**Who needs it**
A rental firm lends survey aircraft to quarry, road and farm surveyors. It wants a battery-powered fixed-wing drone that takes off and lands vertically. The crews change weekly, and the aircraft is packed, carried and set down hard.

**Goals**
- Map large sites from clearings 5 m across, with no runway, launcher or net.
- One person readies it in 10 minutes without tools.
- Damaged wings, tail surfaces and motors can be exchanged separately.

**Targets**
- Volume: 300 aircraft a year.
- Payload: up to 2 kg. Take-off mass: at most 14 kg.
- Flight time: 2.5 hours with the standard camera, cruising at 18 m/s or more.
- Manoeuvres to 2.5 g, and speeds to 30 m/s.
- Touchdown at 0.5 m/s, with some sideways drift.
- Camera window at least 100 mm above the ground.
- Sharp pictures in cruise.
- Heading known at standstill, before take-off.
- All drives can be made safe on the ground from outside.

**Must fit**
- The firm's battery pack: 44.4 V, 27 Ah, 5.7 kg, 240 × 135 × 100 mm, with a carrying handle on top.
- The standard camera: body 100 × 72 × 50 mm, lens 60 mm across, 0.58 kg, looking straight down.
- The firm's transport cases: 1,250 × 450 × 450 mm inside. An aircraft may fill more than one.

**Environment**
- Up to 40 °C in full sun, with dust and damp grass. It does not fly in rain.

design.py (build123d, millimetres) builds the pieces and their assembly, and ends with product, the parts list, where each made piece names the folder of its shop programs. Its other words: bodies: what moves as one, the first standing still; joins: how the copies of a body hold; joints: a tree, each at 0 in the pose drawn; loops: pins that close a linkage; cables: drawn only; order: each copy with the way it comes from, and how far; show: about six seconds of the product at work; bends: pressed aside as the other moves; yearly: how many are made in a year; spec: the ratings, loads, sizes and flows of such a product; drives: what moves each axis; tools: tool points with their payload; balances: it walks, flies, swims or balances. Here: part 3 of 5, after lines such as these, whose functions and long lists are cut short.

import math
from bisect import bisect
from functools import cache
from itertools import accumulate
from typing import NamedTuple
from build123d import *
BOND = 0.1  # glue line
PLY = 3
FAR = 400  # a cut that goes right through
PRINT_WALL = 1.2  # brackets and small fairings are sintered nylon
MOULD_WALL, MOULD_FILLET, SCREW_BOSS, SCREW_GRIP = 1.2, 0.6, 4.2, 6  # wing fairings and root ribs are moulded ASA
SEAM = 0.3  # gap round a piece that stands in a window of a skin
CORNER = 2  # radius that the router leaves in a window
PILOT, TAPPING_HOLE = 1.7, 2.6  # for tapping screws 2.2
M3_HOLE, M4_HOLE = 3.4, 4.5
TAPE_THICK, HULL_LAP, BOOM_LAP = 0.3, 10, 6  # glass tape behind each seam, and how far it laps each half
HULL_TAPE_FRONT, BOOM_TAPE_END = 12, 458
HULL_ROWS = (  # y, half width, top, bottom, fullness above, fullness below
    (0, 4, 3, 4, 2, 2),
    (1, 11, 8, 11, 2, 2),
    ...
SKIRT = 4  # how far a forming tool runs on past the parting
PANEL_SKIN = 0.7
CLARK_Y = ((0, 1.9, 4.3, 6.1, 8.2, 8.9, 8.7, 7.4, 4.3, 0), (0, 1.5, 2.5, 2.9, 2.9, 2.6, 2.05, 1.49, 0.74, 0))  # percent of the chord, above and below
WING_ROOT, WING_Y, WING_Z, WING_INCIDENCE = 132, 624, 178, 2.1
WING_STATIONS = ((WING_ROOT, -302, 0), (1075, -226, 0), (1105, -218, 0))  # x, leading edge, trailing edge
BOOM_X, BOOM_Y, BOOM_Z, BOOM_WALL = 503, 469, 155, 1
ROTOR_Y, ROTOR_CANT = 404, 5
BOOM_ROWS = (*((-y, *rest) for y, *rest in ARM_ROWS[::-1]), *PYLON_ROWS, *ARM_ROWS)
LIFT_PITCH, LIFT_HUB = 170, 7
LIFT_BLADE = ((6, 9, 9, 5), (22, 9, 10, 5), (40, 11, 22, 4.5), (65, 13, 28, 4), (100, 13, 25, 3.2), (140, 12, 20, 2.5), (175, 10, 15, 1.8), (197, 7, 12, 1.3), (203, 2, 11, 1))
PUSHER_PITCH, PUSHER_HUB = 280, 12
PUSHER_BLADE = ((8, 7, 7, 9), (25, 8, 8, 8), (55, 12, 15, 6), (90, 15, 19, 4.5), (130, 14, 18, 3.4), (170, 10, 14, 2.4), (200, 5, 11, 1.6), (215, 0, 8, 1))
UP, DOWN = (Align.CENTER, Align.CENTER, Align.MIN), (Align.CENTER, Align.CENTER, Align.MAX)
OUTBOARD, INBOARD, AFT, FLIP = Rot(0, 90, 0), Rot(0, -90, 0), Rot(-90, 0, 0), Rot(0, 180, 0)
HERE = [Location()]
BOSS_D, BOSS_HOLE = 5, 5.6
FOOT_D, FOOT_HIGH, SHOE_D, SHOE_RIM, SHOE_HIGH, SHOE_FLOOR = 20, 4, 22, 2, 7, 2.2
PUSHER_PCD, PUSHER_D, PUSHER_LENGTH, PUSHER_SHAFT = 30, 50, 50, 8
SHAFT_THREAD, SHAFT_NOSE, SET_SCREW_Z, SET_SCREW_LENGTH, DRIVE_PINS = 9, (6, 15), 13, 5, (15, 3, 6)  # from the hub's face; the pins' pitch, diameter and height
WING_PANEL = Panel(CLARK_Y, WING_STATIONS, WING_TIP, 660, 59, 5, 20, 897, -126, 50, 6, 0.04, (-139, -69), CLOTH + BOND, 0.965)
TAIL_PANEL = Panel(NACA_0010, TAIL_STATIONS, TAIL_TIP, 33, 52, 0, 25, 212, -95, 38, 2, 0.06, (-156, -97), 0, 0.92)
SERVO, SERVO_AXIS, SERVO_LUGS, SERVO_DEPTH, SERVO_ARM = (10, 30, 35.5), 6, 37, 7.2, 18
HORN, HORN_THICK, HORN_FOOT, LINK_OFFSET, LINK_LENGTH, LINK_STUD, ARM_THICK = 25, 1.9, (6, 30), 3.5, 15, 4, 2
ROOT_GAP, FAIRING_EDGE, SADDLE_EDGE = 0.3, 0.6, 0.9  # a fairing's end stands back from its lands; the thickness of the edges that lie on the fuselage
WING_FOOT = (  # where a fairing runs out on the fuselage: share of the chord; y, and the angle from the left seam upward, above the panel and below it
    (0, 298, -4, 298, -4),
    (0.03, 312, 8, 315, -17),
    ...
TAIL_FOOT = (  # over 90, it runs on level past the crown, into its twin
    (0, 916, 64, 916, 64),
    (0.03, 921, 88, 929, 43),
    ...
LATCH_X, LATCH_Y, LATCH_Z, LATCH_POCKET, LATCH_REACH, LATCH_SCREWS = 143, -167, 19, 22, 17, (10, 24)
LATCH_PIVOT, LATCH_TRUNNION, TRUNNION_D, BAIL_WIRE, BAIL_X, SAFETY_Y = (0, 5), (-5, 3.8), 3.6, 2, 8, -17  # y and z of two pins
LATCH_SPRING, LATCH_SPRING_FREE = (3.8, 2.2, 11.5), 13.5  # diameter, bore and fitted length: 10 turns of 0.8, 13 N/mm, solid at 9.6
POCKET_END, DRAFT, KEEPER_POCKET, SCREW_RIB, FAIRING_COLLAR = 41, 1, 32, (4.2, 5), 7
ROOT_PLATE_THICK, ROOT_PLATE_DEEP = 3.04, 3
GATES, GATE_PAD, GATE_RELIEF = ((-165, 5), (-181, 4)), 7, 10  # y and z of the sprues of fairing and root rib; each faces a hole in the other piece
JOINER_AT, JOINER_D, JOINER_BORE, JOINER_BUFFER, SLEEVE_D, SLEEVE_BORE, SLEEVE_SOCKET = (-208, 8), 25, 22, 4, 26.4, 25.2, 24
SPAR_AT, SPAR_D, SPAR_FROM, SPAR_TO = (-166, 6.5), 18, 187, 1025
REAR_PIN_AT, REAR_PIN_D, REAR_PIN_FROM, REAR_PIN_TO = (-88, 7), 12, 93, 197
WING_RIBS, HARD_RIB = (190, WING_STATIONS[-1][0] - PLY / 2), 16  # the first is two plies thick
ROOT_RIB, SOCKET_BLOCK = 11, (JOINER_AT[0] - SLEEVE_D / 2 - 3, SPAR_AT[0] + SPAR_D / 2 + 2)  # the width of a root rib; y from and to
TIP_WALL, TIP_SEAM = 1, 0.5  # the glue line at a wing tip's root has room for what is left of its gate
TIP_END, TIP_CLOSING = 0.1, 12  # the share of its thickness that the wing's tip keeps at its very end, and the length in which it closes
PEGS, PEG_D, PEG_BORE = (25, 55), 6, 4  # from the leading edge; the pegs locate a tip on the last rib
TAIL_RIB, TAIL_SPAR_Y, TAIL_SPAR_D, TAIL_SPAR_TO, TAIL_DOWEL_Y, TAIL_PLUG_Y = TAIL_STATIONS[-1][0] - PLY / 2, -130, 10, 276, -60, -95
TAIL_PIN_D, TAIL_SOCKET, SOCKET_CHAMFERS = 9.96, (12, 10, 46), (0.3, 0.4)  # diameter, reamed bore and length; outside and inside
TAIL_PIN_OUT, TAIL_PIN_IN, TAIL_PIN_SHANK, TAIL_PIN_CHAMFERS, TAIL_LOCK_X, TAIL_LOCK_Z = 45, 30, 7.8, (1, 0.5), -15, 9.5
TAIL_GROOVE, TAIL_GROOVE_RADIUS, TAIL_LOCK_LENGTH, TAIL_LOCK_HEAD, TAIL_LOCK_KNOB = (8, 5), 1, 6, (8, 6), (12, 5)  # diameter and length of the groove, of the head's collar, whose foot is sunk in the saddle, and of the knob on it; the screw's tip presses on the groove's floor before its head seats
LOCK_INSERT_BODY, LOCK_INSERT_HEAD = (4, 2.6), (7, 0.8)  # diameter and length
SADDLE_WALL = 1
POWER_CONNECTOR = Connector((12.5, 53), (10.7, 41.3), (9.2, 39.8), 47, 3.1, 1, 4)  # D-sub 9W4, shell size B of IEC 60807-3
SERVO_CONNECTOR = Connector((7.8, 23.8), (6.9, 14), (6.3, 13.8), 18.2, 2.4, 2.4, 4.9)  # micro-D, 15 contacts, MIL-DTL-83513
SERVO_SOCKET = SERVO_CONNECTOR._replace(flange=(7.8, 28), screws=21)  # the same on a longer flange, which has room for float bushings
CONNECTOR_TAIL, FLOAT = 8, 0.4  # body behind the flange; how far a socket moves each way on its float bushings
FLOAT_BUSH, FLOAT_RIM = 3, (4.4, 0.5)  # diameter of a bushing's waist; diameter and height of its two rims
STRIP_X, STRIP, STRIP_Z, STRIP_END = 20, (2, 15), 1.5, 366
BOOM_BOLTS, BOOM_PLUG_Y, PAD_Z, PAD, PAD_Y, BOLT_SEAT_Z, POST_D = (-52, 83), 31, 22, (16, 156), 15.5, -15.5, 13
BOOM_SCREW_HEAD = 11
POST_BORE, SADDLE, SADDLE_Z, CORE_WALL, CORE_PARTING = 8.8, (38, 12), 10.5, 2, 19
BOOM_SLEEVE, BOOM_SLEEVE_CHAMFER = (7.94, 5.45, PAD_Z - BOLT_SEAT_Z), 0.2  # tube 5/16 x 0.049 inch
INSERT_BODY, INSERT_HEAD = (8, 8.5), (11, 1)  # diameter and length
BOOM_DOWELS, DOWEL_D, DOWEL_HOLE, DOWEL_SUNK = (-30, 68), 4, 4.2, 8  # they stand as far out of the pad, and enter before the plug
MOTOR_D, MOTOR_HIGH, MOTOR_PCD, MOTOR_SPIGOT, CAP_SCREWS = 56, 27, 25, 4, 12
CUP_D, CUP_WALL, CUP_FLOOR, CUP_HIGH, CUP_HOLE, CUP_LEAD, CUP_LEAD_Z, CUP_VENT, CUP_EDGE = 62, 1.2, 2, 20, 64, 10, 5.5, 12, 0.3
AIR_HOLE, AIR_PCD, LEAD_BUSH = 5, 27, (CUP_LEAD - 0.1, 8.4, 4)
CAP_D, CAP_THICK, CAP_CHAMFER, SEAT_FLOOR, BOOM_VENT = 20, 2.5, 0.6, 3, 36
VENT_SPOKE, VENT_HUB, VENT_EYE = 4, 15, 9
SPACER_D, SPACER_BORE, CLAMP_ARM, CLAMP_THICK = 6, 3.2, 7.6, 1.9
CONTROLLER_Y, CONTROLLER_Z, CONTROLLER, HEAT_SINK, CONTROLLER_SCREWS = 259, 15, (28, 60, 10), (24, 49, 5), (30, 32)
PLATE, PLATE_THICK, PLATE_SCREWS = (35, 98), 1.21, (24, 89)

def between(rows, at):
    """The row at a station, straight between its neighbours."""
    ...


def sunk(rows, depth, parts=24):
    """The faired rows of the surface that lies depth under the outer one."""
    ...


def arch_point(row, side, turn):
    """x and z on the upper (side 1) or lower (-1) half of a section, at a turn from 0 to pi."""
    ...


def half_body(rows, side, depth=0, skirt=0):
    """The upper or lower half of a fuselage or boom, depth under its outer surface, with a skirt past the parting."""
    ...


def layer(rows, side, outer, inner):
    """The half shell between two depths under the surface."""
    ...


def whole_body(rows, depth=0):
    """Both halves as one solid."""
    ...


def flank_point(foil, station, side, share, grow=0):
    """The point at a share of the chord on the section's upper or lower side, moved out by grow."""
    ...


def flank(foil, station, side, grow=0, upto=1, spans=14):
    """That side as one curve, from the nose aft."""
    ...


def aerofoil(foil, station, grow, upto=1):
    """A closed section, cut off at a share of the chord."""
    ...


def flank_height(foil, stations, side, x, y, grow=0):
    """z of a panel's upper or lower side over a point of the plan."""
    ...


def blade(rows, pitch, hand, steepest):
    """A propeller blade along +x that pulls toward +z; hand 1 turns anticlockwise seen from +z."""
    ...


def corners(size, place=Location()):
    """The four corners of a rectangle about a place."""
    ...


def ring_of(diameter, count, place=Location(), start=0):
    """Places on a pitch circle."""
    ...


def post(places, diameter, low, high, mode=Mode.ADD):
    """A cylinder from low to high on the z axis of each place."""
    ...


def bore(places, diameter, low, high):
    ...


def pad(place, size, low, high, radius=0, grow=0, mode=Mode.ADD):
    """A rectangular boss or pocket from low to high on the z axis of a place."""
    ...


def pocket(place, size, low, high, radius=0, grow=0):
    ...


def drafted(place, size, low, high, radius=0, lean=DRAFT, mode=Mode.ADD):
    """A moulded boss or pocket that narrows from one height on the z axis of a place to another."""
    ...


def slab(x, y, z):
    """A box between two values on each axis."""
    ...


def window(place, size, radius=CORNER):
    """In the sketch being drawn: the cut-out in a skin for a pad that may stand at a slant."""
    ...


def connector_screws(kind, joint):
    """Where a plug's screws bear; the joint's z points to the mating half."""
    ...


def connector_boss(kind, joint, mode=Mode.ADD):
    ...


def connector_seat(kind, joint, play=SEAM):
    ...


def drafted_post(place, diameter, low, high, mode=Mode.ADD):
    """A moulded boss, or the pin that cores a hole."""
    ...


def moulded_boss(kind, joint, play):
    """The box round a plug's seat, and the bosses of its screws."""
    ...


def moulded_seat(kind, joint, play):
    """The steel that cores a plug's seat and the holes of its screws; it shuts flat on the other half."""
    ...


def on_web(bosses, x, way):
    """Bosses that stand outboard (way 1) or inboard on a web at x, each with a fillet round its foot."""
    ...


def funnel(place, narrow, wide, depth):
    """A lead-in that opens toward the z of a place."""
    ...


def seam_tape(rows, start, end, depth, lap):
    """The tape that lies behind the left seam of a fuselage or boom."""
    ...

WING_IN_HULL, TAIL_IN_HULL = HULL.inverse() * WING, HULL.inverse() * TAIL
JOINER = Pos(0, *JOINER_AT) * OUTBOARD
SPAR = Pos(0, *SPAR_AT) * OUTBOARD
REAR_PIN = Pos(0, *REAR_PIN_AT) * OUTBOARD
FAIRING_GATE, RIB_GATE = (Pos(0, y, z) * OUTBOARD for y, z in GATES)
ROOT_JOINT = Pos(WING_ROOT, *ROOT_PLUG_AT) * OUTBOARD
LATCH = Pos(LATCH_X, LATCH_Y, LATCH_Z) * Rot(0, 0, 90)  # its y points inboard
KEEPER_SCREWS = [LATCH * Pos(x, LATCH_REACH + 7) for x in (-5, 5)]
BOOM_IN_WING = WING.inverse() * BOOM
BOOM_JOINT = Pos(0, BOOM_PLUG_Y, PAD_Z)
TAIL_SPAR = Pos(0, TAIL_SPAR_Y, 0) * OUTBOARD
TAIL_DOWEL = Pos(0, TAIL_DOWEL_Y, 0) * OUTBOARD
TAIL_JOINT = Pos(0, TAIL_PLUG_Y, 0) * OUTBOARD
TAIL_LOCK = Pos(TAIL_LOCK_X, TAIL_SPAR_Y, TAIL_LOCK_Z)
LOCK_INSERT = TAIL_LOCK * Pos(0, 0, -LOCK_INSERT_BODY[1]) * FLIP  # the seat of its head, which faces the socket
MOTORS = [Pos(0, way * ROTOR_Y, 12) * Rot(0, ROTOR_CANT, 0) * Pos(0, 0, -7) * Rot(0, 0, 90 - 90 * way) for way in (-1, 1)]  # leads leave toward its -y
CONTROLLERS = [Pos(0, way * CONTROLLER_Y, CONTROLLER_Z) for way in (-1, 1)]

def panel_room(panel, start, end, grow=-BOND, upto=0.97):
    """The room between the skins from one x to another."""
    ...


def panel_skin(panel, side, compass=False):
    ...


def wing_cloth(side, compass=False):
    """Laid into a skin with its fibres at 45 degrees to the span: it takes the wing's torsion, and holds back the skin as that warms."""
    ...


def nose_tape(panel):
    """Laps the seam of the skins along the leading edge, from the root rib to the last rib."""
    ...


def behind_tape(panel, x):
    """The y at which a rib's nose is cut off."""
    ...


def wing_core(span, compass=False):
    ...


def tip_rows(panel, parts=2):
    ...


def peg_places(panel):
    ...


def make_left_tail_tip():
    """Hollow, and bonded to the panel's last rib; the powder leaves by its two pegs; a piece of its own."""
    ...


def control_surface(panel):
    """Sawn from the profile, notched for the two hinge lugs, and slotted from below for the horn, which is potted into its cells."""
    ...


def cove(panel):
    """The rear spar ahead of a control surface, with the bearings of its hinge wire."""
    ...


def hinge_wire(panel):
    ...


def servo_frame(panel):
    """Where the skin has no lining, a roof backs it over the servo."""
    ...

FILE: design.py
def root_plate_section(panel, x, grow):
    root, (front, back) = panel.stations[0][0], panel.root_plate
    top = [(y, flank_height(panel.foil, panel.stations, 1, root, y, PANEL_SKIN) + grow) for y in (front - grow, (front + back) / 2, back + grow)]
    with BuildSketch(Plane.YZ.offset(x)) as section:
        with BuildLine():
            ThreePointArc(*top)
            Polyline(top[2], *((y, z - ROOT_PLATE_DEEP - 2 * grow) for y, z in top[::-2]), top[0])
        make_face()
    return section.sketch


def root_plate(panel, grow=0):
    """Let into the top of a panel's root, flush with the skin, whose edge it guards as the panel is plugged in."""
    with BuildPart() as plate:
        extrude(root_plate_section(panel, panel.stations[0][0] - grow, grow), amount=ROOT_PLATE_THICK + 2 * grow, dir=(1, 0, 0))
    return plate.part


def make_wing_root_plate():
    return root_plate(WING_PANEL)


def make_tail_root_plate():
    return root_plate(TAIL_PANEL)


def latch_tub(start, end, screws):
    """The walls and the floor round a latch's pocket, from one x to another, with a rib under each row of screws."""
    floor = Pos(0, LATCH_Y, LATCH_Z) * OUTBOARD
    drafted(floor * Pos(MOULD_WALL + 0.5 - 15, 0), (30, LATCH_POCKET + 2 * MOULD_WALL + 0.5), start, end, 2, DRAFT / 2)
    for y in screws:
        drafted(floor * Pos(SCREW_RIB[0] / 2 + 0.4, y), SCREW_RIB, start, end, 1, DRAFT / 2)


def latch_pocket(start, end, radius, screws):
    """The steel that cores a latch's pocket from above, between two x, and the holes of its screws."""
    rise = 2 * LATCH_POCKET
    flare = 2 * rise * math.tan(math.radians(DRAFT))
    with BuildPart() as slide:
        drafted(Pos((start + end) / 2, LATCH_Y, LATCH_Z), (end - start + flare, LATCH_POCKET + flare), rise, 0, radius + flare / 2)
        fillet(slide.edges().group_by(Axis.Z)[0], MOULD_FILLET)
        post(screws, PILOT, -SCREW_GRIP, 0)
    return slide.part


def root_section(x, at, grow, upto):
    """The wing's section at one x, drawn at another."""
    return aerofoil(CLARK_Y, (at, *between(WING_STATIONS, x)[1:]), grow, upto)


def root_rib_blank():
    """A flanged web with collars for the two tubes, a box for the plug and a tub for the latch; all of it narrows outboard."""
    root, end, taper = WING_ROOT, WING_ROOT + ROOT_RIB, ROOT_RIB * math.tan(math.radians(DRAFT))
    with BuildPart() as bosses:
        for tube, diameter, web in ((JOINER, SLEEVE_D, Pos(SLEEVE_D / 2, 0)), (REAR_PIN, REAR_PIN_D, Location())):
            drafted_post(tube, diameter + 3.4, root, end + 2)
            drafted(tube * web, (2 * REAR_PIN_D, diameter / 2 + 1), root, end + 2, 1)
        moulded_boss(POWER_CONNECTOR, ROOT_JOINT * FLIP, SEAM)
        drafted(Pos(0, sum(WING_PANEL.root_plate) / 2, LATCH_Z + 1.5) * Rot(-5, 0, 0) * OUTBOARD, (16, 74), root, root + ROOT_PLATE_THICK + MOULD_WALL, 1)
        latch_tub(root, end + 2, [0])
    with BuildPart() as hollow:
        add(Solid.make_loft([root_section(end, root + MOULD_WALL, -BOND - MOULD_WALL - taper, 0.944), root_section(end, end + 1, -BOND - MOULD_WALL, 0.945)], ruled=True))
        fillet(hollow.edges().group_by(Axis.X)[0], MOULD_FILLET)
        add(on_web(bosses.part, root + MOULD_WALL, 1), mode=Mode.SUBTRACT)
    with BuildPart() as tub:
        latch_tub(root, LATCH_X + POCKET_END + 2 * MOULD_WALL, [0])
        with BuildSketch(Plane(LATCH * Pos(0, 0, -10))):
            SlotOverall(2 * (POCKET_END + MOULD_WALL + 0.1), LATCH_POCKET + 2 * (MOULD_WALL + SEAM), rotation=90)
        extrude(amount=30, mode=Mode.INTERSECT)
        add(Solid.make_loft([root_section(x, x, PANEL_SKIN - fall, 1) for x, fall in ((root, 0), (root + 60, SEAM))], ruled=True), mode=Mode.INTERSECT)
    with BuildPart() as blank:
        add(Solid.make_loft([root_section(root, root, -BOND, 0.956), root_section(end, end, -BOND - taper / 2, 0.955)], ruled=True))
        add(hollow.part, mode=Mode.SUBTRACT)
        add(tub.part)
    return blank.part


def root_rib_holes():
    """What is cored from the root: the bores, the plug's seat and the bed of the root plate."""
    with BuildPart() as holes:
        for tube, diameter in ((JOINER, SLEEVE_D), (REAR_PIN, REAR_PIN_D)):
            drafted(tube, (diameter + 0.35,) * 2, WING_ROOT - 1, WING_ROOT + ROOT_RIB, (diameter + 0.35) / 2, DRAFT / 2)
        drafted_post(FAIRING_GATE, GATE_RELIEF, WING_ROOT - 1, WING_ROOT + MOULD_WALL)
        add(moulded_seat(POWER_CONNECTOR, ROOT_JOINT * FLIP, SEAM))
        loft([root_plate_section(WING_PANEL, WING_ROOT + x, grow) for x, grow in ((-BOND, BOND + SEAM), (ROOT_PLATE_THICK + BOND, BOND))], ruled=True)
    return holes.part


def lever_pocket():
    return latch_pocket(LATCH_X - POCKET_END, LATCH_X + POCKET_END, LATCH_POCKET / 2 - BOND, [LATCH * Pos(0, -y) for y in LATCH_SCREWS])


def make_left_root_rib():
    """Closes the wing's root and carries the sleeve, the rear pin, the plug and the latch."""
    with BuildPart() as root_rib:
        add(root_rib_blank())
        add([root_rib_holes(), lever_pocket()], mode=Mode.SUBTRACT)
    return root_rib.part


def make_left_boom_rib():
    """The hard point: a socket that ties the sleeve to the spar, inserts for the boom's screws, holes for its dowels, and the seat of its plug."""
    bolts, dowels = ([BOOM_IN_WING * Pos(0, y, PAD_Z) for y in ys] for ys in (BOOM_BOLTS, BOOM_DOWELS))
    socket = BOOM_IN_WING * BOOM_JOINT * FLIP
    inner, outer = BOOM_X - HARD_RIB / 2, BOOM_X + HARD_RIB / 2
    mouth = inner - SLEEVE_SOCKET
    with BuildPart() as hollow:
        add([panel_room(WING_PANEL, *ends, -BOND - PRINT_WALL, 0.88) for ends in ((inner + 2.5, outer + 1), (mouth + 3, inner))])
        post(bolts, INSERT_HEAD[0] + 4, -5, 40, Mode.SUBTRACT)
        post(dowels, DOWEL_D + 5, -5, 40, Mode.SUBTRACT)
        post([SPAR], SPAR_D + 3, mouth, outer + 2, Mode.SUBTRACT)
        post([JOINER], SLEEVE_D + 3.4, mouth, inner + 1, Mode.SUBTRACT)
        connector_boss(POWER_CONNECTOR, socket, Mode.SUBTRACT)
    with BuildPart() as hard:
        add(panel_room(WING_PANEL, mouth, outer, upto=0.92))
        add([slab((0, inner), ys, (-FAR, FAR)) for ys in ((-FAR, SOCKET_BLOCK[0]), (SOCKET_BLOCK[1], FAR))], mode=Mode.SUBTRACT)
        add(slab((inner, outer), (-FAR, behind_tape(WING_PANEL, outer)), (-FAR, FAR)), mode=Mode.SUBTRACT)
        add(hollow.part, mode=Mode.SUBTRACT)
        pad(BOOM_IN_WING * Pos(0, PAD_Y, PAD_Z), PAD, 0, 2, CORNER, -0.2)
        bore([SPAR], SPAR_D + 2 * BOND, mouth - 1, outer + 1)
        bore([JOINER], SLEEVE_D + 2 * BOND, mouth - 1, inner)
        bore([JOINER * Pos(0, 23)], 6, mouth - 1, mouth + 4)  # the powder leaves here
        for tube, diameter in ((SPAR, SPAR_D), (JOINER, SLEEVE_D)):
            funnel(tube * Pos(0, 0, mouth) * FLIP, diameter, diameter + 1.4, 0.7)
        bore(bolts, INSERT_BODY[0], -1, 40)  # heat-set inserts M5 go in from above, so that a pull seats their heads
        bore(bolts, INSERT_HEAD[0] + 0.4, INSERT_BODY[1], 40)
        for place, spare in zip(dowels, (0, 1.2)):  # a hole and a slot
            pocket(place, (DOWEL_D, DOWEL_D + spare), -1, DOWEL_SUNK + 1, DOWEL_D / 2, BOND)
            funnel(place * FLIP, DOWEL_D, DOWEL_D + 3, 1.5)
        connector_seat(POWER_CONNECTOR, socket, FLOAT + BOND)
        pocket(socket * Pos(0, 0, -15.5) * OUTBOARD, (8, 30), -10, 10, 3)  # for the wires
    return hard.part


def make_left_tail_root_rib():
    plug = TAIL_JOINT * FLIP
    with BuildPart() as hollow:
        add(panel_room(TAIL_PANEL, 1.5, 20, -BOND - PRINT_WALL, 0.88))
        post([TAIL_SPAR], TAIL_SPAR_D + 4, 0, 30, Mode.SUBTRACT)
        post([TAIL_DOWEL], 8, 0, 30, Mode.SUBTRACT)
        connector_boss(SERVO_CONNECTOR, plug, Mode.SUBTRACT)
        add(root_plate(TAIL_PANEL, BOND + PRINT_WALL), mode=Mode.SUBTRACT)
    with BuildPart() as root_rib:
        add(panel_room(TAIL_PANEL, 0, ROOT_RIB, upto=0.94))
        add([hollow.part, root_plate(TAIL_PANEL, BOND)], mode=Mode.SUBTRACT)
        bore([TAIL_SPAR], TAIL_SPAR_D + 2 * BOND, -1, 30)
        bore([TAIL_DOWEL], 4 + BOND, -1, 30)
        connector_seat(SERVO_CONNECTOR, plug)
    return root_rib.part


def hull_spot(y, angle, lift):
    """The point that stands a lift off the fuselage's skin, at an angle from the left seam upward."""
    row, low, high = between(sunk(HULL_ROWS, -lift), y), 0, math.pi / 2
    if angle >= 90:
        return Vector(row[2] * math.radians(90 - angle), y, row[2])
    for _ in range(30):
        turn = (low + high) / 2
        x, z = arch_point(row, 1 if angle > 0 else -1, turn)
        low, high = (turn, high) if math.degrees(math.atan2(abs(z), x)) < abs(angle) else (low, turn)
    return Vector(x, y, z)


@cache
def foot_line(foot):
    """A fairing's foot as a curve of y and angle; its parameter is the root of the share of the chord, negative below the panel."""
    rows = [(-share**0.5, y, angle) for share, _, _, y, angle in foot[:0:-1]] + [(share**0.5, y, angle) for share, y, angle, *_ in foot]
    return Edge.make_spline([row[1:] for row in rows], parameters=[row[0] for row in rows]).geom_adaptor()


@cache
def fillet_corners(panel, run):
    """Three points that set a fairing's section: it leaves the panel's root along the span, and runs out along the fuselage's skin."""
    frame, foot, edge = (WING_IN_HULL, WING_FOOT, FAIRING_EDGE) if panel is WING_PANEL else (TAIL_IN_HULL, TAIL_FOOT, SADDLE_EDGE)
    (x, front, back), (y, angle, _) = panel.stations[0], foot_line(foot).Value(run).Coord()
    root, outside = (flank_point(panel.foil, (x - ROOT_GAP, front, back), 1 if run > 0 else -1, min(run**2, 0.9999), PANEL_SKIN + grow) for grow in (0, 1))
    spot = lambda dy, turn: (frame.inverse() * Pos(hull_spot(y + dy, angle + turn, BOND + edge))).position
    normal, spread = (spot(2, 0) - spot(-2, 0)).cross(spot(0, 4) - spot(0, -4)), spot(0, 0) - root
    way = Vector(-1, 0, 0) + (outside - root + Vector(0, spread.Y, spread.Z).normalized()) * math.tan(math.radians(DRAFT))
    return root, root + way * (spread.dot(normal) / way.dot(normal)), spot(0, 0)


def fillet_point(panel, run, share, depth):
    """On that section at a share of its way to the foot, or a depth under it."""
    on = lambda at: sum((point * weight for point, weight in zip(fillet_corners(panel, at), ((1 - share) ** 2, 2 * share * (1 - share), share**2))), Vector())
    if not depth:
        return on(run)
    root, corner, foot = fillet_corners(panel, run)
    outward = (on(run + 0.004) - on(run - 0.004)).cross((corner - root) * (1 - share) + (foot - corner) * share).normalized()
    return on(run) - outward * depth


def blend(panel, wall=0):
    """The fillet from a panel's root to the fuselage, or the hollow behind its wall; a skirt runs on into the fuselage."""
    root_x, (reach, spans) = panel.stations[0][0] - ROOT_GAP - wall, (panel.hollow**0.5, 36) if wall else (1, 72)
    rings = [[fillet_point(panel, reach * (2 * k / spans - 1), share / 8, wall) for k in range(spans + 1)] for share in range(9)]
    rings[0] = [Vector(root_x, point.Y, point.Z) for point in rings[0]]
    skirt_x, middle = min(point.X for point in rings[-1]) - 4, sum(rings[-1], Vector()) / (spans + 1)
    lean = lambda point: Vector(0, point.Y - middle.Y, 8 * (point.Z - middle.Z)).normalized() * (point.X - skirt_x) * math.tan(math.radians(3 * DRAFT))
    rings.append([Vector(skirt_x, point.Y, point.Z) + lean(point) for point in rings[-1]])
    wires = [Wire([Edge.make_spline(ring, parameters=list(range(spans + 1))), Edge.make_line(ring[-1], ring[0])]) for ring in rings]
    return Solid(Shell([Face(wires[0]), *Shell.make_loft(wires[:-1]).faces(), *Shell.make_loft(wires[-2:], ruled=True).faces(), Face(wires[-1])]))


def hull_by_wing():
    """The fuselage and a glue line round it, in the wing's frame."""
    return WING_IN_HULL.inverse() * whole_body(HULL_ROWS, -BOND)


def fairing_blank():
    """The latch draws the wing against the lands round the two tubes; a pad between them takes the sprue."""
    with BuildPart() as blank:
        add(blend(WING_PANEL))
        for place, diameter in ((JOINER, SLEEVE_D + 5), (FAIRING_GATE, GATE_PAD), (REAR_PIN, REAR_PIN_D + 4)):
            post([place], diameter, WING_ROOT - 1, WING_ROOT)
    return blank.part


def fairing_hollow():
    """Less the collars of the two tubes, the box of the socket and the tub of the latch's keeper."""
    with BuildPart() as bosses:
        for tube, diameter in ((JOINER, SLEEVE_D), (REAR_PIN, REAR_PIN_D)):
            drafted_post(tube, diameter + 3.2, WING_ROOT, WING_ROOT - FAIRING_COLLAR)
        drafted(JOINER * Pos(SLEEVE_D / 2, 0), (REAR_PIN_D, SLEEVE_D / 2), WING_ROOT, WING_ROOT - FAIRING_COLLAR, 1)
        moulded_boss(POWER_CONNECTOR, ROOT_JOINT, FLOAT + BOND)
        latch_tub(WING_ROOT, LATCH_X - KEEPER_POCKET - MOULD_WALL - 0.2, [place.position.Y - LATCH_Y for place in KEEPER_SCREWS])
    with BuildPart() as hollow:
        add(blend(WING_PANEL, MOULD_WALL))
        fillet(hollow.edges().group_by(Axis.X)[-1], MOULD_FILLET)
        add(on_web(bosses.part, WING_ROOT - ROOT_GAP - MOULD_WALL, -1), mode=Mode.SUBTRACT)
    return hollow.part


def fairing_holes():
    """What is cored from the wing's side."""
    with BuildPart() as holes:
        for tube, diameter in ((JOINER, SLEEVE_D + 0.3), (REAR_PIN, REAR_PIN_D + 0.45)):
            drafted(tube, (diameter, diameter), WING_ROOT + 1, WING_ROOT - FAIRING_COLLAR, diameter / 2, DRAFT / 2)
            with Locations(tube * Pos(0, 0, WING_ROOT)):  # a lead-in
                Cone(diameter / 2 - SEAM, diameter / 2 + 1 - SEAM, 1, align=DOWN)
        drafted_post(RIB_GATE, GATE_RELIEF, WING_ROOT + 1, WING_ROOT - ROOT_GAP - MOULD_WALL)
        add(moulded_seat(POWER_CONNECTOR, ROOT_JOINT, FLOAT + BOND))
    return holes.part


def keeper_pocket():
    return latch_pocket(LATCH_X - KEEPER_POCKET, LATCH_X, 1, KEEPER_SCREWS)


def make_left_wing_fairing():
    """Blends the wing into the fuselage all round, and runs out in a fillet behind the trailing edge; a piece of its own."""
    with BuildPart() as fairing:
        add(fairing_blank())
        for room in (fairing_hollow(), hull_by_wing(), fairing_holes(), keeper_pocket()):
            add(room, mode=Mode.SUBTRACT)
    return fairing.part


def make_tail_saddle():
    """Both stubs of the tail in one blend, with the seats of their sockets, dowels, plugs and lock screws; a piece of its own."""
    with BuildPart() as hollow:
        add(blend(TAIL_PANEL, SADDLE_WALL))
        post([TAIL_SPAR], TAIL_SOCKET[0] + 4, -60, 0, Mode.SUBTRACT)
        post([TAIL_DOWEL], 9, -15, 0, Mode.SUBTRACT)
        post([TAIL_LOCK], TAIL_LOCK_HEAD[0] + 3, -TAIL_LOCK_Z, 10, Mode.SUBTRACT)
        connector_boss(SERVO_SOCKET, TAIL_JOINT, Mode.SUBTRACT)
    with BuildPart() as stub:
        add(blend(TAIL_PANEL))
        add(hollow.part, mode=Mode.SUBTRACT)
        bore([TAIL_SPAR], TAIL_SOCKET[0] + 2 * BOND, -TAIL_SOCKET[2], 1)
        pocket(TAIL_DOWEL, (DOWEL_D, DOWEL_D + 1), -13, 1, DOWEL_D / 2, BOND)  # a slot along the chord: the dowel sets the incidence only
        bore([TAIL_LOCK], LOCK_INSERT_BODY[0], -TAIL_LOCK_Z, 1)  # a heat-set insert M3 is drawn up from the socket's bore, so that the lock screw's thrust seats its head
        bore([LOCK_INSERT], LOCK_INSERT_HEAD[0] + 0.4, 0, TAIL_SOCKET[0] / 2)
        bore([TAIL_LOCK], TAIL_LOCK_HEAD[0] + 0.4, 0, 10)
        connector_seat(SERVO_SOCKET, TAIL_JOINT, FLOAT + BOND)
    with BuildPart() as saddle:
        add(TAIL_IN_HULL * stub.part)
        add(half_body(HULL_ROWS, 1, -BOND, 2 * SKIRT), mode=Mode.SUBTRACT)
        split(bisect_by=Plane.YZ)
        mirror(about=Plane.YZ)
    return saddle.part


def make_tail_socket():
    """Bonded through the saddle and the shell into the yoke; the panel stops on its mouth, and the lock screw passes its wall."""
    diameter, inside, length = TAIL_SOCKET
    with BuildPart() as socket:
        Cylinder(diameter / 2, length, align=DOWN)
        chamfer(socket.edges().filter_by(GeomType.CIRCLE), SOCKET_CHAMFERS[0])
        CounterSinkHole(inside / 2, inside / 2 + SOCKET_CHAMFERS[1], counter_sink_angle=90)
        bore([Pos(0, 0, TAIL_LOCK_X) * INBOARD], M3_HOLE, 0, diameter)
    return socket.part


def make_tail_pin():
    """Bonded into the tail's spar at any turn: the lock screw's tip stands in a groove that runs all round."""
    with BuildPart() as pin:
        Cylinder(TAIL_PIN_D / 2, TAIL_PIN_OUT, align=DOWN)
        Cylinder(TAIL_PIN_SHANK / 2, TAIL_PIN_IN, align=UP)
        chamfer(pin.edges().sort_by(Axis.Z)[0], TAIL_PIN_CHAMFERS[0])
        chamfer(pin.edges().sort_by(Axis.Z)[-1], TAIL_PIN_CHAMFERS[1])
        with BuildSketch(Plane.XZ):
            with Locations((TAIL_GROOVE[0] / 2, TAIL_LOCK_X)):
                RectangleRounded(TAIL_SPAR_D, TAIL_GROOVE[1], TAIL_GROOVE_RADIUS, align=(Align.MIN, Align.CENTER))
        revolve(axis=Axis.Z, mode=Mode.SUBTRACT)
    return pin.part


def make_left_wing_upper_skin():
    return panel_skin(WING_PANEL, 1)


def make_right_wing_upper_skin():
    return mirror(make_left_wing_upper_skin(), Plane.YZ)


def make_left_wing_lower_skin():
    return panel_skin(WING_PANEL, -1)


def make_right_wing_lower_skin():
    return mirror(panel_skin(WING_PANEL, -1, compass=True), Plane.YZ)


def make_left_wing_upper_cloth():
    return wing_cloth(1)


def make_right_wing_upper_cloth():
    return mirror(make_left_wing_upper_cloth(), Plane.YZ)


def make_left_wing_lower_cloth():
    return wing_cloth(-1)


def make_right_wing_lower_cloth():
    return mirror(wing_cloth(-1, compass=True), Plane.YZ)


def tip_sections(side, wall):
    """One side of the wing's tip, a wall outside its hollow; toward the end the sections flatten, so that the two sides close."""
    rows, sections, spare = tip_rows(WING_PANEL, 4), [], TIP_WALL - PANEL_SKIN
    for before, (x, front, back, rise), after in zip((rows[0], *rows), (between(rows, rows[0][0] + TIP_SEAM), *rows[1:]), (*rows[1:], rows[-1])):
        swept, curled = (math.hypot(1, (after[k] - before[k]) / (after[0] - before[0])) for k in (1, 3))
        kept = 1 - (1 - TIP_END) * max(1 - (rows[-1][0] - x) / TIP_CLOSING, 0) ** 2
        foil = tuple(tuple(kept * height * (1 - 100 * spare / (max(heights) * (back - rows[0][1]))) for height in heights) for heights in CLARK_Y)
        nose = front - PANEL_SKIN + (TIP_WALL - wall) * swept + wall * curled
        sections.append(flank(foil, (x, nose, back, rise), side, wall * curled))
    return sections


def tip_wall(inner, outer):
    return Wire([inner, Edge.make_line(inner @ 1, outer @ 1), outer, Edge.make_line(outer @ 0, inner @ 0)])


def tip_half(side):
    """Moulded, and bonded to its mate along both edges; a piece of its own."""
    with BuildPart() as half:
        add(Solid.make_loft(list(map(tip_wall, tip_sections(side, 0), tip_sections(side, TIP_WALL)))))
    return half.part


def make_left_upper_tip_skin():
    return tip_half(1)


def make_right_upper_tip_skin():
    return mirror(make_left_upper_tip_skin(), Plane.YZ)


def make_left_lower_tip_skin():
    return tip_half(-1)


def make_right_lower_tip_skin():
    return mirror(make_left_lower_tip_skin(), Plane.YZ)


def make_tip_rib():
    """Closes the wing's tip, and shuts in the aileron's hinge wire; two pegs locate it on the last rib."""
    _, front, back, rise = between(tip_rows(WING_PANEL), WING_STATIONS[-1][0] + BOND + PLY)
    with BuildPart() as plate:
        extrude(Face(aerofoil(CLARK_Y, (0, front, back, rise / 2), PANEL_SKIN - TIP_WALL - BOND - 0.05, 0.94)), amount=PLY / 2, both=True)
        bore([Pos(-WING_STATIONS[-1][0], 0) * place for place in peg_places(WING_PANEL)], PEG_D + 2 * BOND, -PLY, PLY)
    return plate.part


def make_left_inner_core():
    return wing_core("inner")


def make_right_inner_core():
    return mirror(wing_core("inner", compass=True), Plane.YZ)


def make_left_outer_core():
    return wing_core("outer")


def make_right_outer_core():
    return mirror(make_left_outer_core(), Plane.YZ)


def make_left_wing_tape():
    return nose_tape(WING_PANEL)


def make_right_wing_tape():
    return mirror(make_left_wing_tape(), Plane.YZ)


def make_left_tail_tape():
    return nose_tape(TAIL_PANEL)


def make_right_tail_tape():
    return mirror(make_left_tail_tape(), Plane.YZ)


def make_left_aileron():
    return control_surface(WING_PANEL)


def make_right_aileron():
    return mirror(make_left_aileron(), Plane.YZ)


def make_left_wing_cove():
    return cove(WING_PANEL)


def make_right_wing_cove():
    return mirror(make_left_wing_cove(), Plane.YZ)


def make_left_wing_servo_frame():
    return servo_frame(WING_PANEL)


def make_right_wing_servo_frame():
    return mirror(make_left_wing_servo_frame(), Plane.YZ)


def make_right_wing_fairing():
    return mirror(make_left_wing_fairing(), Plane.YZ)


def make_aileron_wire():
    return hinge_wire(WING_PANEL)


def make_left_tail_upper_skin():
    return panel_skin(TAIL_PANEL, 1)


def make_right_tail_upper_skin():
    return mirror(make_left_tail_upper_skin(), Plane.YZ)


def make_left_tail_lower_skin():
    return panel_skin(TAIL_PANEL, -1)

def make_right_tail_lower_skin():
    return mirror(make_left_tail_lower_skin(), Plane.YZ)


def make_right_tail_tip():
    return mirror(make_left_tail_tip(), Plane.YZ)


def make_left_ruddervator():
    return control_surface(TAIL_PANEL)


def make_right_ruddervator():
    return mirror(make_left_ruddervator(), Plane.YZ)


def make_left_tail_cove():
    return cove(TAIL_PANEL)


def make_right_tail_cove():
    return mirror(make_left_tail_cove(), Plane.YZ)


def make_left_tail_servo_frame():
    return servo_frame(TAIL_PANEL)


def make_right_tail_servo_frame():
    return mirror(make_left_tail_servo_frame(), Plane.YZ)


def make_ruddervator_wire():
    return hinge_wire(TAIL_PANEL)


def make_right_root_rib():
    return mirror(make_left_root_rib(), Plane.YZ)


def make_right_boom_rib():
    return mirror(make_left_boom_rib(), Plane.YZ)


def make_right_tail_root_rib():
    return mirror(make_left_tail_root_rib(), Plane.YZ)


# ---------------------------------------------------------------- Booms


def boom_vent():
    """Four windows round an eye; the motor's screws are reached through them."""
    with BuildSketch() as vent:
        Circle(BOOM_VENT / 2 + SEAM)
        Circle(VENT_HUB / 2, mode=Mode.SUBTRACT)
        for turn in (0, 90):
            Rectangle(FAR, VENT_SPOKE, rotation=turn, mode=Mode.SUBTRACT)
        fillet(vent.vertices(), CORNER)
        Circle(VENT_EYE / 2)
    return vent.sketch


def boom_windows(side):
    vent = boom_vent()
    with BuildSketch() as windows:
        with Locations((0, -ROTOR_Y), (0, ROTOR_Y)):
            Circle(CUP_HOLE / 2) if side > 0 else add(vent)
        if side > 0:
            window(Pos(0, PAD_Y), PAD)
            for place in CONTROLLERS:
                window(place, PLATE, 3)
        else:
            with Locations(*((0, y) for y in BOOM_BOLTS)):
                Circle(POST_D / 2 + SEAM)
    return windows.sketch


def boom_shell(side):
    with BuildPart() as shell:
        add(layer(BOOM_ROWS, side, 0, BOOM_WALL))
        extrude(boom_windows(side), amount=FAR, both=True, mode=Mode.SUBTRACT)
    return shell.part


def make_boom_upper_shell():
    return boom_shell(1)


def make_boom_lower_shell():
    return boom_shell(-1)


def make_left_boom_tape():
    """Stands out of the lower shell as a lip, which locates the upper one and laps the seam."""
    with BuildPart() as tape:
        seam_tape(BOOM_ROWS, -BOOM_TAPE_END, BOOM_TAPE_END, BOOM_WALL + BOND, BOOM_LAP)
    return tape.part


def make_right_boom_tape():
    return mirror(make_left_boom_tape(), Plane.YZ)


INSIDE_STRIPS = 2 * (STRIP_X - BOND) - STRIP[0]


def boom_core_holes():
    """The screws' bores, the dowels' holes and the plug's seat, which are cored from above."""
    flange, body = ((size[0] + 1, size[1] + 1) for size in POWER_CONNECTOR[:2])
    with BuildPart() as holes:
        for y in BOOM_BOLTS:
            drafted(Pos(0, y), (POST_BORE, POST_BORE), PAD_Z + 1, BOLT_SEAT_Z, POST_BORE / 2, DRAFT / 2)
        drafted(BOOM_JOINT, flange, 1, -POWER_CONNECTOR.seat, 1)
        drafted(BOOM_JOINT, body, 1, -POWER_CONNECTOR.seat - CORE_WALL, 1)
        for y in BOOM_DOWELS:
            drafted(Pos(0, y, PAD_Z), (DOWEL_HOLE, DOWEL_HOLE), 1, -DOWEL_SUNK, DOWEL_HOLE / 2, DRAFT / 2)
        post(connector_screws(POWER_CONNECTOR, BOOM_JOINT), PILOT, -7.5, 0)
    return holes.part


def boom_core_blank():
    posts, plug_end = [Pos(0, y) for y in BOOM_BOLTS], PAD_Z - POWER_CONNECTOR.seat - CORE_WALL
    with BuildPart() as cored:
        drafted(Location(), (SADDLE[0] - 2 * CORE_WALL - 0.6, SADDLE[1] - 2 * CORE_WALL), -14, CORE_PARTING - 1, 1.5, DRAFT / 2)
        fillet(cored.edges().group_by(Axis.Z)[-1], CORE_WALL / 2)
    with BuildPart() as blank:
        for place in posts:
            drafted(place, SADDLE, CORE_PARTING, -13, 1, DRAFT / 2)
            drafted(place, SADDLE, CORE_PARTING, PAD_Z, 1, DRAFT / 2)
            add(place * cored.part, mode=Mode.SUBTRACT)
            drafted(place, (SADDLE[0] - 2 * CORE_WALL - 3, SADDLE[1] + 4), -14, SADDLE_Z, 1, mode=Mode.SUBTRACT)  # for the wires
        add(whole_body(BOOM_ROWS, BOOM_WALL + BOND), mode=Mode.INTERSECT)
        drafted(Pos(0, PAD_Y), PAD, CORE_PARTING, PAD_Z, CORNER)
        for place in posts:
            drafted(place, (POST_D, POST_D), CORE_PARTING, BOLT_SEAT_Z, POST_D / 2, DRAFT / 2)
        drafted(Pos(0, BOOM_PLUG_Y), (PAD[0], POWER_CONNECTOR.flange[1] + 4), CORE_PARTING, plug_end, CORNER)
        for place in connector_screws(POWER_CONNECTOR, BOOM_JOINT):
            drafted(place, (BOSS_D, BOSS_D), -2, -7.5, BOSS_D / 2)
        for y in BOOM_DOWELS:
            drafted(Pos(0, y), (2 * DOWEL_D, 2 * DOWEL_D), CORE_PARTING, PAD_Z - DOWEL_SUNK - 1.5, DOWEL_D)
    return blank.part


def make_boom_core():
    """Two posts for the boom's screws, each in a saddle between the carbon strips, and the pad that bears on the wing."""
    with BuildPart() as core:
        add(boom_core_blank())
        add(boom_core_holes(), mode=Mode.SUBTRACT)
    return core.part


def make_boom_sleeve():
    """Bonded into a post. The boom's screw draws it against the wing's insert, so that the preload passes through metal only."""
    with BuildPart() as sleeve:
        Cylinder(BOOM_SLEEVE[0] / 2, BOOM_SLEEVE[2], align=DOWN)
        chamfer(sleeve.edges().sort_by(Axis.Z)[0], BOOM_SLEEVE_CHAMFER)
        Hole(BOOM_SLEEVE[1] / 2)
    return sleeve.part


def make_motor_seat():
    """For the rear left and front right motors: bonded between the carbon strips, over the vent, in which two lips locate it."""
    motor = Pos(0, -ROTOR_Y) * MOTORS[1]
    room = Pos(0, -ROTOR_Y) * half_body(BOOM_ROWS, -1, BOOM_WALL + BOND, 8)
    with BuildPart() as seat:
        pad(Pos(0, -30), (INSIDE_STRIPS, 60), -25, 0)
        pad(Pos(0, -49), (INSIDE_STRIPS, 24), -25, 7)
        pocket(Pos(0, -30), (INSIDE_STRIPS - 4, 64), -30, 8)
        pad(Pos(0, -60), (INSIDE_STRIPS, 2), -25, -4)
        post([motor], BOOM_VENT + 8, -30, -CUP_FLOOR)
        bore([motor], BOOM_VENT + 5, -30, -CUP_FLOOR - SEAT_FLOOR)
        for turn in (-45, 45):
            pad(Rot(0, 0, turn) * Pos(BOOM_VENT / 2 + 0.25, 0), (3.5, 6), -25, -8)
        add(room, mode=Mode.INTERSECT)
        for turn in (-45, 45):
            pad(Rot(0, 0, turn) * Pos(BOOM_VENT / 2 - 0.8, 0), (1.4, 6), -16, -13)
        bore(ring_of(MOTOR_PCD, 4, motor, 45), SPACER_D + BOND, -10, 0)
        bore([motor], CUP_VENT, -30, 0)
        bore(ring_of(AIR_PCD, 4, motor), AIR_HOLE, -10, 0)
    return seat.part


def make_mirrored_motor_seat():
    return mirror(make_motor_seat(), Plane.YZ)


def make_motor_clamp():
    """A cross behind the vent. The motor's screws draw it against four spacers in the seat's floor, so that their preload passes through metal only."""
    with BuildPart() as clamp:
        with BuildSketch():
            Circle(CUP_VENT / 2 + 4)
            for turn in (-45, 45):
                SlotOverall(MOTOR_PCD + CLAMP_ARM, CLAMP_ARM, rotation=turn)
            Circle(CUP_VENT / 2, mode=Mode.SUBTRACT)
            with PolarLocations(MOTOR_PCD / 2, 4, 45):
                Circle(M3_HOLE / 2, mode=Mode.SUBTRACT)
        extrude(amount=CLAMP_THICK)
    return clamp.part


def make_motor_cup():
    with BuildPart() as cup:
        post([Location()], CUP_D, -CUP_FLOOR, CUP_HIGH - CUP_FLOOR)
        chamfer(cup.edges().filter_by(GeomType.CIRCLE), CUP_EDGE)
        bore([Location()], CUP_D - 2 * CUP_WALL, 0, CUP_HIGH)
        bore([Location()], CUP_VENT, -CUP_FLOOR, 0)
        bore(ring_of(MOTOR_PCD, 4, start=45), M3_HOLE, -CUP_FLOOR, 0)
        bore(ring_of(AIR_PCD, 4), AIR_HOLE, -CUP_FLOOR, 0)  # the windings' air leaves here
        bore([Pos(0, 0, CUP_LEAD_Z) * AFT], CUP_LEAD, -CUP_D, 0)  # for the motor's leads
    return cup.part


def make_propeller_cap():
    with BuildPart() as cap:
        Cylinder(CAP_D / 2, CAP_THICK, align=UP)
        chamfer(cap.edges().sort_by(Axis.Z)[-1], CAP_CHAMFER)
        with GridLocations(CAP_SCREWS, 0, 2, 1):
            Hole(M3_HOLE / 2)
    return cap.part


def make_controller_plate():
    with BuildPart() as plate:
        with BuildSketch():
            RectangleRounded(*PLATE, 3)
            RectangleRounded(HEAT_SINK[0] + 0.6, HEAT_SINK[1] + 0.6, 0.6, mode=Mode.SUBTRACT)
            with GridLocations(*PLATE_SCREWS, 2, 2):
                Circle(TAPPING_HOLE / 2, mode=Mode.SUBTRACT)
            with GridLocations(*CONTROLLER_SCREWS, 2, 2):
                Circle(1.1, mode=Mode.SUBTRACT)
        extrude(amount=PLATE_THICK)
    return plate.part


def make_controller_bracket():
    """An arch between the carbon strips that carries one end of a controller's plate."""
    half = INSIDE_STRIPS / 2
    with BuildPart() as bracket:
        with BuildSketch(Plane.XZ):
            Polygon((half, -19), (half, -5), (half - 3, 0), (3 - half, 0), (-half, -5), (-half, -19), align=None)
            with Locations((0, -14)):
                RectangleRounded(18, 23, 3, mode=Mode.SUBTRACT)
            with Locations((0, -19)):
                RectangleRounded(2 * half - 4, 22, 3, mode=Mode.SUBTRACT)
        extrude(amount=3.5, both=True)
        bore([Pos(way * PLATE_SCREWS[0] / 2, 0) for way in (-1, 1)], PILOT, -9, 0)
    return bracket.part


# ---------------------------------------------------------------- Bought parts


def make_screw(diameter, length, head, height, key=0, pointed=False):
    """A pan or button head screw with a hexagon socket, or with a cross recess if it has no key."""
    with BuildPart() as screw:
        with BuildSketch(Plane.XZ):
            tip = [(0.2, -length), (diameter / 2, 0.8 * diameter - length)] if pointed else [(0.38 * diameter, -length), (diameter / 2, 0.12 * diameter - length)]
            with BuildLine():
                Polyline((head / 4, height), (0, height), (0, -length), *tip, (diameter / 2, 0), (head / 2, 0), (head / 2, height / (5 if key else 2)))
                RadiusArc((head / 2, height / (5 if key else 2)), (head / 4, height), -head / 2)
            make_face()
        revolve(axis=Axis.Z)
        with BuildSketch(Plane.XY.offset(height)):
            if key:
                RegularPolygon(key / 2, 6, major_radius=False)
            else:
                Rectangle(head / 2, 0.5)
                Rectangle(0.5, head / 2)
        extrude(amount=-0.6 * height, mode=Mode.SUBTRACT)
    return screw.part


def make_set_screw():
    with BuildPart() as screw:
        Cylinder(1.5, SET_SCREW_LENGTH, align=DOWN)
        chamfer(screw.edges().sort_by(Axis.Z)[0], 0.36)
        with BuildSketch():
            RegularPolygon(0.75, 6, major_radius=False)
        extrude(amount=-2, mode=Mode.SUBTRACT)
    return screw.part


def make_thumb_screw(diameter, length, head, height):
    with BuildPart() as screw:
        Cylinder(head / 2, height, align=UP)
        chamfer(screw.edges().sort_by(Axis.Z)[-1], 0.5)
        Cylinder(diameter / 2, length, align=DOWN)
    return screw.part


def make_lock_screw():
    """A collar lifts its knob out of the saddle, for finger and thumb."""
    head, height = TAIL_LOCK_HEAD
    with BuildPart() as screw:
        Cylinder(head / 2, height, align=UP)
        post(HERE, TAIL_LOCK_KNOB[0], height, height + TAIL_LOCK_KNOB[1])
        chamfer(screw.edges().sort_by(Axis.Z)[-1], 0.5)
        Cylinder(1.5, TAIL_LOCK_LENGTH, align=DOWN)
    return screw.part


def make_boom_screw():
    with BuildPart() as screw:
        Cylinder(BOOM_SCREW_HEAD / 2, 6, align=UP)
        with BuildSketch(Plane.YZ):
            Polygon((-4, 1), (20, 1), (20, 4), (2, 9), (-4, 9), align=None)
        extrude(amount=2.5, both=True)
        Cylinder(2.5, 45, align=DOWN)
    return screw.part


def make_tube(outside, inside, length):
    """Along z from 0: carbon tubes, inserts, pins and rods."""
    with BuildPart() as tube:
        Cylinder(outside / 2, length, align=UP)
        if inside:
            Hole(inside / 2)
    return tube.part


def make_hanging(outside, inside, length):
    """The same from 0 down."""
    with BuildPart() as tube:
        Cylinder(outside / 2, length, align=DOWN)
        if inside:
            Hole(inside / 2)
    return tube.part


def make_dowel(diameter, length):
    with BuildPart() as dowel:
        Cylinder(diameter / 2, length, align=UP)
        chamfer(dowel.edges().filter_by(GeomType.CIRCLE), diameter / 10)
    return dowel.part


def make_hexagon(flats, thread, length):
    with BuildPart() as nut:
        with BuildSketch():
            RegularPolygon(flats / 2, 6, major_radius=False)
            Circle(thread / 2, mode=Mode.SUBTRACT)
        extrude(amount=length)
    return nut.part


def make_flanged(shank, head, hole):
    """An insert, a self-clinching nut or an eyelet: its head stands on z = 0."""
    with BuildPart() as part:
        Cylinder(head[0] / 2, head[1], align=UP)
        Cylinder(shank[0] / 2, shank[1], align=DOWN)
        Hole(hole / 2)
    return part.part


def make_carbon_strip():
    with BuildPart() as strip:
        Box(STRIP[0], 2 * STRIP_END, STRIP[1])
    return strip.part


def make_foot():
    with BuildPart() as foot:
        Cone(0.42 * FOOT_D, FOOT_D / 2, FOOT_HIGH, align=DOWN)
    return foot.part


def motor_stator(diameter, length, pcd, thread, shaft):
    """The base, the bearing tube and twelve wound poles."""
    with BuildPart() as stator:
        Cylinder(diameter / 2 - 2, 7, align=UP)
        post([Location()], 20, 0, length - 9)
        with Locations((0, 0, 9)):
            with PolarLocations(diameter / 4 + 2, 12):
                Box(diameter / 2 - 12, 6, length - 18, align=UP)
        bore([Location()], shaft + 0.1, 0, length)
        bore(ring_of(pcd, 4, start=45), thread, 0, 7)
    return stator.part


def motor_bell(diameter, length, shaft):
    """The can with its magnets, the spoked end and the shaft."""
    with BuildPart() as bell:
        with BuildSketch(Plane.XZ):
            rim = diameter / 2
            Polygon((0, 1), (shaft / 2, 1), (shaft / 2, length - 8.9), (10, length - 8.9), (10, length - 6), (rim - 3, length - 6), (rim - 3, 8), (rim, 8), (rim, length - 6), (rim - 4, length - 3), (11, length - 2), (10, length), (0, length), align=None)
        revolve(axis=Axis.Z)
        bore(ring_of(diameter - 20, 6, start=30), 4, length - 7, length)
    return bell.part


def make_lift_stator():
    with BuildPart() as stator:
        add(motor_stator(MOTOR_D, MOTOR_HIGH, MOTOR_PCD, 3, 6))
        bore(ring_of(AIR_PCD, 4), AIR_HOLE, 0, 7)
    return stator.part


def make_lift_bell():
    with BuildPart() as bell:
        add(motor_bell(MOTOR_D, MOTOR_HIGH, 6))
        post([Location()], MOTOR_SPIGOT, MOTOR_HIGH, MOTOR_HIGH + 5)
        bore(ring_of(CAP_SCREWS, 2), 3, MOTOR_HIGH - 6, MOTOR_HIGH)
    return bell.part


def make_pusher_stator():
    return motor_stator(PUSHER_D, PUSHER_LENGTH, PUSHER_PCD, 4, 6)


def make_pusher_bell():
    with BuildPart() as bell:
        add(motor_bell(PUSHER_D, PUSHER_LENGTH, 6))
        post([Pos(0, 0, PUSHER_LENGTH)], PUSHER_SHAFT, 0, PUSHER_HUB + SHAFT_THREAD)
        post([Pos(0, 0, PUSHER_LENGTH)], SHAFT_NOSE[0], 0, PUSHER_HUB + SHAFT_NOSE[1])
        post(ring_of(DRIVE_PINS[0], 2, Pos(0, 0, PUSHER_LENGTH), 90), DRIVE_PINS[1], 0, DRIVE_PINS[2])  # they key the propeller, so that its drag never reaches the nut
    return bell.part


def propeller(rows, pitch, hand, steepest, hub, shaft):
    one = Pos(0, 0, hub / 2) * blade(rows, pitch, hand, steepest)
    with BuildPart() as prop:
        Cylinder(12, hub, align=UP)
        add([one, Rot(0, 0, 180) * one])
        bore([Location()], shaft + 0.05, -1, hub + 1)
    return prop.part


def make_lift_propeller(hand):
    with BuildPart() as prop:
        add(propeller(LIFT_BLADE, LIFT_PITCH, hand, 20, LIFT_HUB, MOTOR_SPIGOT))
        bore(ring_of(CAP_SCREWS, 2), 3.2, -1, LIFT_HUB + 1)
    return prop.part


def make_pusher_propeller():
    with BuildPart() as prop:
        add(propeller(PUSHER_BLADE, PUSHER_PITCH, 1, 34, PUSHER_HUB, PUSHER_SHAFT))
        bore(ring_of(DRIVE_PINS[0], 2, start=90), DRIVE_PINS[1] + 0.05, -1, PUSHER_HUB + 1)
    return prop.part


def make_controller():
    with BuildPart() as unit:
        pad(Location(), CONTROLLER, -CONTROLLER[2], 0, 2)
        pad(Location(), CONTROLLER_SCREWS, -3, 0, 2, 2.3)
        pad(Location(), HEAT_SINK, 0, HEAT_SINK[2])
        with Locations((0, 0, HEAT_SINK[2])):
            with GridLocations(0, 5.3, 1, 8):
                Box(HEAT_SINK[0] - 3, 3, 3.5, align=DOWN, mode=Mode.SUBTRACT)
        bore(corners(CONTROLLER_SCREWS), 2, -3, 0)
    return unit.part


def make_servo_case():
    """z is the output's axis, with 0 in the plane of the linkage; it lies flat across x."""
    middle, top = SERVO[1] / 2 - SERVO_AXIS, -LINK_OFFSET - 5
    with BuildPart() as case:
        pad(Pos(0, middle), SERVO, top - SERVO[2], top, 1)
        pad(Pos(0, middle), (1.5, SERVO_LUGS + 6), -33.5, -26.5)
        bore([Pos(0, middle + way * SERVO_LUGS / 2, -30) * OUTBOARD for way in (-1, 1)], 2.4, -1, 1)
        bore([Location()], 5.1, top - 6, top)
    return case.part


def make_servo_output():
    with BuildPart() as output:
        with BuildSketch(Plane.XY.offset(-LINK_OFFSET)):
            Circle(4)
            with Locations((SERVO_ARM, 0)):
                Circle(2.8)
            make_hull()
        extrude(amount=-ARM_THICK)
        post([Location()], 5, -LINK_OFFSET - 11, -LINK_OFFSET)
        bore([Pos(SERVO_ARM, 0)], 2, -LINK_OFFSET - ARM_THICK, 0)
    return output.part


def make_link_ball():
    with BuildPart() as ball:
        Sphere(2.4)
        post([Location()], 3.2, -LINK_OFFSET, 0)
        post([Location()], 2, -LINK_OFFSET - LINK_STUD, 0)
    return ball.part


def make_link_eye():
    with BuildPart() as eye:
        post([OUTBOARD], 7.4, -1.5, 1.5)
        post([Location()], 4, 3, LINK_LENGTH)
        Sphere(2.44, rotation=(0, 90, 0), mode=Mode.SUBTRACT)
        bore([Location()], 2, 6, LINK_LENGTH)
    return eye.part


def make_connector(kind, socket):
    """z = 0 is the joint; the flange lies behind it, and the socket's nose reaches into the plug's shroud."""
    face = kind.plate - kind.seat
    with BuildPart() as half:
        pad(Location(), kind.flange, -kind.seat, face, 1)
        pad(Location(), kind.body, -kind.seat - CONNECTOR_TAIL, -kind.seat, 1.5)
        if socket:
            pad(Location(), kind.shell, face, -face - 0.5, 0.9, -0.6)
        else:
            pad(Location(), kind.shell, face, -face - 0.5, 1.5)
            pocket(Location(), kind.shell, face, kind.seat, 0.95, -0.55)
        bore(connector_screws(kind, Location()), kind.hole, -kind.plate, 0)
    return half.part


def make_servo_socket():
    """Its flange has play round the waists and the rims of two float bushings."""
    screws = connector_screws(SERVO_SOCKET, Location())
    with BuildPart() as socket:
        add(make_connector(SERVO_SOCKET, socket=True))
        bore(screws, FLOAT_BUSH + 2 * FLOAT, -SERVO_SOCKET.plate, 0)
        for low in (-SERVO_SOCKET.plate, -FLOAT_RIM[1] - 0.05):
            bore(screws, FLOAT_RIM[0] + 2 * FLOAT, low, low + FLOAT_RIM[1] + 0.05)
    return socket.part


def make_float_bush():
    """The screw clamps this, and not the socket's flange."""
    with BuildPart() as bush:
        post(HERE, FLOAT_RIM[0], -SERVO_SOCKET.plate, 0)
        bore(HERE, FLOAT_RIM[0], FLOAT_RIM[1] - SERVO_SOCKET.plate, -FLOAT_RIM[1])
        post(HERE, FLOAT_BUSH, -SERVO_SOCKET.plate, 0)
        Hole(SERVO_SOCKET.hole / 2)
    return bush.part


MAIN_PIN, TRUNNION, SAFETY_PIN = (Pos(0, *at) * OUTBOARD for at in (LATCH_PIVOT, LATCH_TRUNNION, (SAFETY_Y - 1.8, 3)))
BAIL_LEGS = [Pos(way * BAIL_X, LATCH_TRUNNION[0] - TRUNNION_D / 2, LATCH_TRUNNION[1]) * AFT for way in (-1, 1)]  # where the springs bear on the trunnion


def make_latch_base():
    """A sprung toggle latch 50 x 20, drawn shut; y points to the keeper from the lever's pivot."""
    with BuildPart() as base:
        pad(Pos(0, -12), (9.6, 31), 0, 1, 1)
        pad(Location(), (9.6, 6), 0, 7)
        pocket(Location(), (7.6, 8), 1, 8)
        pad(Pos(0, SAFETY_PIN.position.Y), (6, 4), 0, 5)
        pocket(Pos(0, SAFETY_PIN.position.Y), (4, 6), 1, 6)
        post([MAIN_PIN], 2.5, -6.4, 6.4)
        post([SAFETY_PIN], 1.5, -3, 3)
        bore([Pos(0, -y) for y in LATCH_SCREWS], TAPPING_HOLE, 0, 1)
    return base.part


def make_latch_lever():
    with BuildPart() as lever:
        with BuildSketch(Plane.YZ):
            Polygon((4, 2), (4, 7), (2, 9), (-31, 9), (-31, 8), (-9, 0.8), align=None)
        extrude(amount=6, both=True)
        pad(Pos(0, -19), (15, 24), 8, 9, 1)
        pocket(Pos(0, -14), (10, 40), 0, 8)
        pocket(Pos(0, SAFETY_Y + 0.8), (4.4, 4.2), 7, 10)
        bore([MAIN_PIN], 2.6, -7, 7)
        bore([TRUNNION], TRUNNION_D + 0.1, -7, 7)
        bore([Pos(0, -y) for y in LATCH_SCREWS], 5, 7, 10)
    return lever.part


def make_latch_trunnion():
    with BuildPart() as trunnion:
        post([TRUNNION], TRUNNION_D, -BAIL_X - BAIL_WIRE, BAIL_X + BAIL_WIRE)
        bore(BAIL_LEGS, BAIL_WIRE + 0.1, -1, TRUNNION_D + 1)
    return trunnion.part


def make_latch_bail():
    """Its legs slide in the trunnion, and their heads squeeze the springs by 2."""
    y, z, hook = BAIL_LEGS[0].position.Y - LATCH_SPRING[2], LATCH_TRUNNION[1], LATCH_REACH + BAIL_WIRE / 2
    with BuildPart() as bail:
        with BuildLine():
            FilletPolyline((-BAIL_X, y, z), (-BAIL_X, hook, z), (BAIL_X, hook, z), (BAIL_X, y, z), radius=BAIL_WIRE)
        with BuildSketch(Plane((-BAIL_X, y, z), z_dir=(0, 1, 0))):
            Circle(BAIL_WIRE / 2)
        sweep()
        post(BAIL_LEGS, LATCH_SPRING[0], -LATCH_SPRING[2] - 1.2, -LATCH_SPRING[2])
    return bail.part


def make_latch_catch():
    """The lever pushes it aside as it shuts; its own spring then holds its barb over the lever, until a thumb pushes it back."""
    with BuildPart() as catch:
        with BuildSketch(Plane.YZ):
            with Locations((SAFETY_Y, 0)):
                Polygon((-3.5, 1.5), (-0.5, 1.5), (1.2, 2.5), (1.2, 11.2), (-0.2, 11.2), (-2.1, 9.1), (-1.2, 9.1), (-1.2, 5), (-3.5, 4.5), align=None)
        extrude(amount=1.9, both=True)
        bore([SAFETY_PIN], 1.6, -2, 2)
    return catch.part


def make_latch_keeper():
    with BuildPart() as keeper:
        pad(Pos(0, LATCH_REACH + 5), (17, 12), 0, 1, 2)
        with BuildSketch(Plane.YZ):
            with Locations((LATCH_REACH, 0)):
                Polygon((-1, 1), (0, 1), (0, 4.9), (1.5, 5.4), (1.5, 6.4), (-1, 5.8), align=None)
        extrude(amount=4.5, both=True)
        bore([LATCH.inverse() * place for place in KEEPER_SCREWS], TAPPING_HOLE, 0, 1)
    return keeper.part
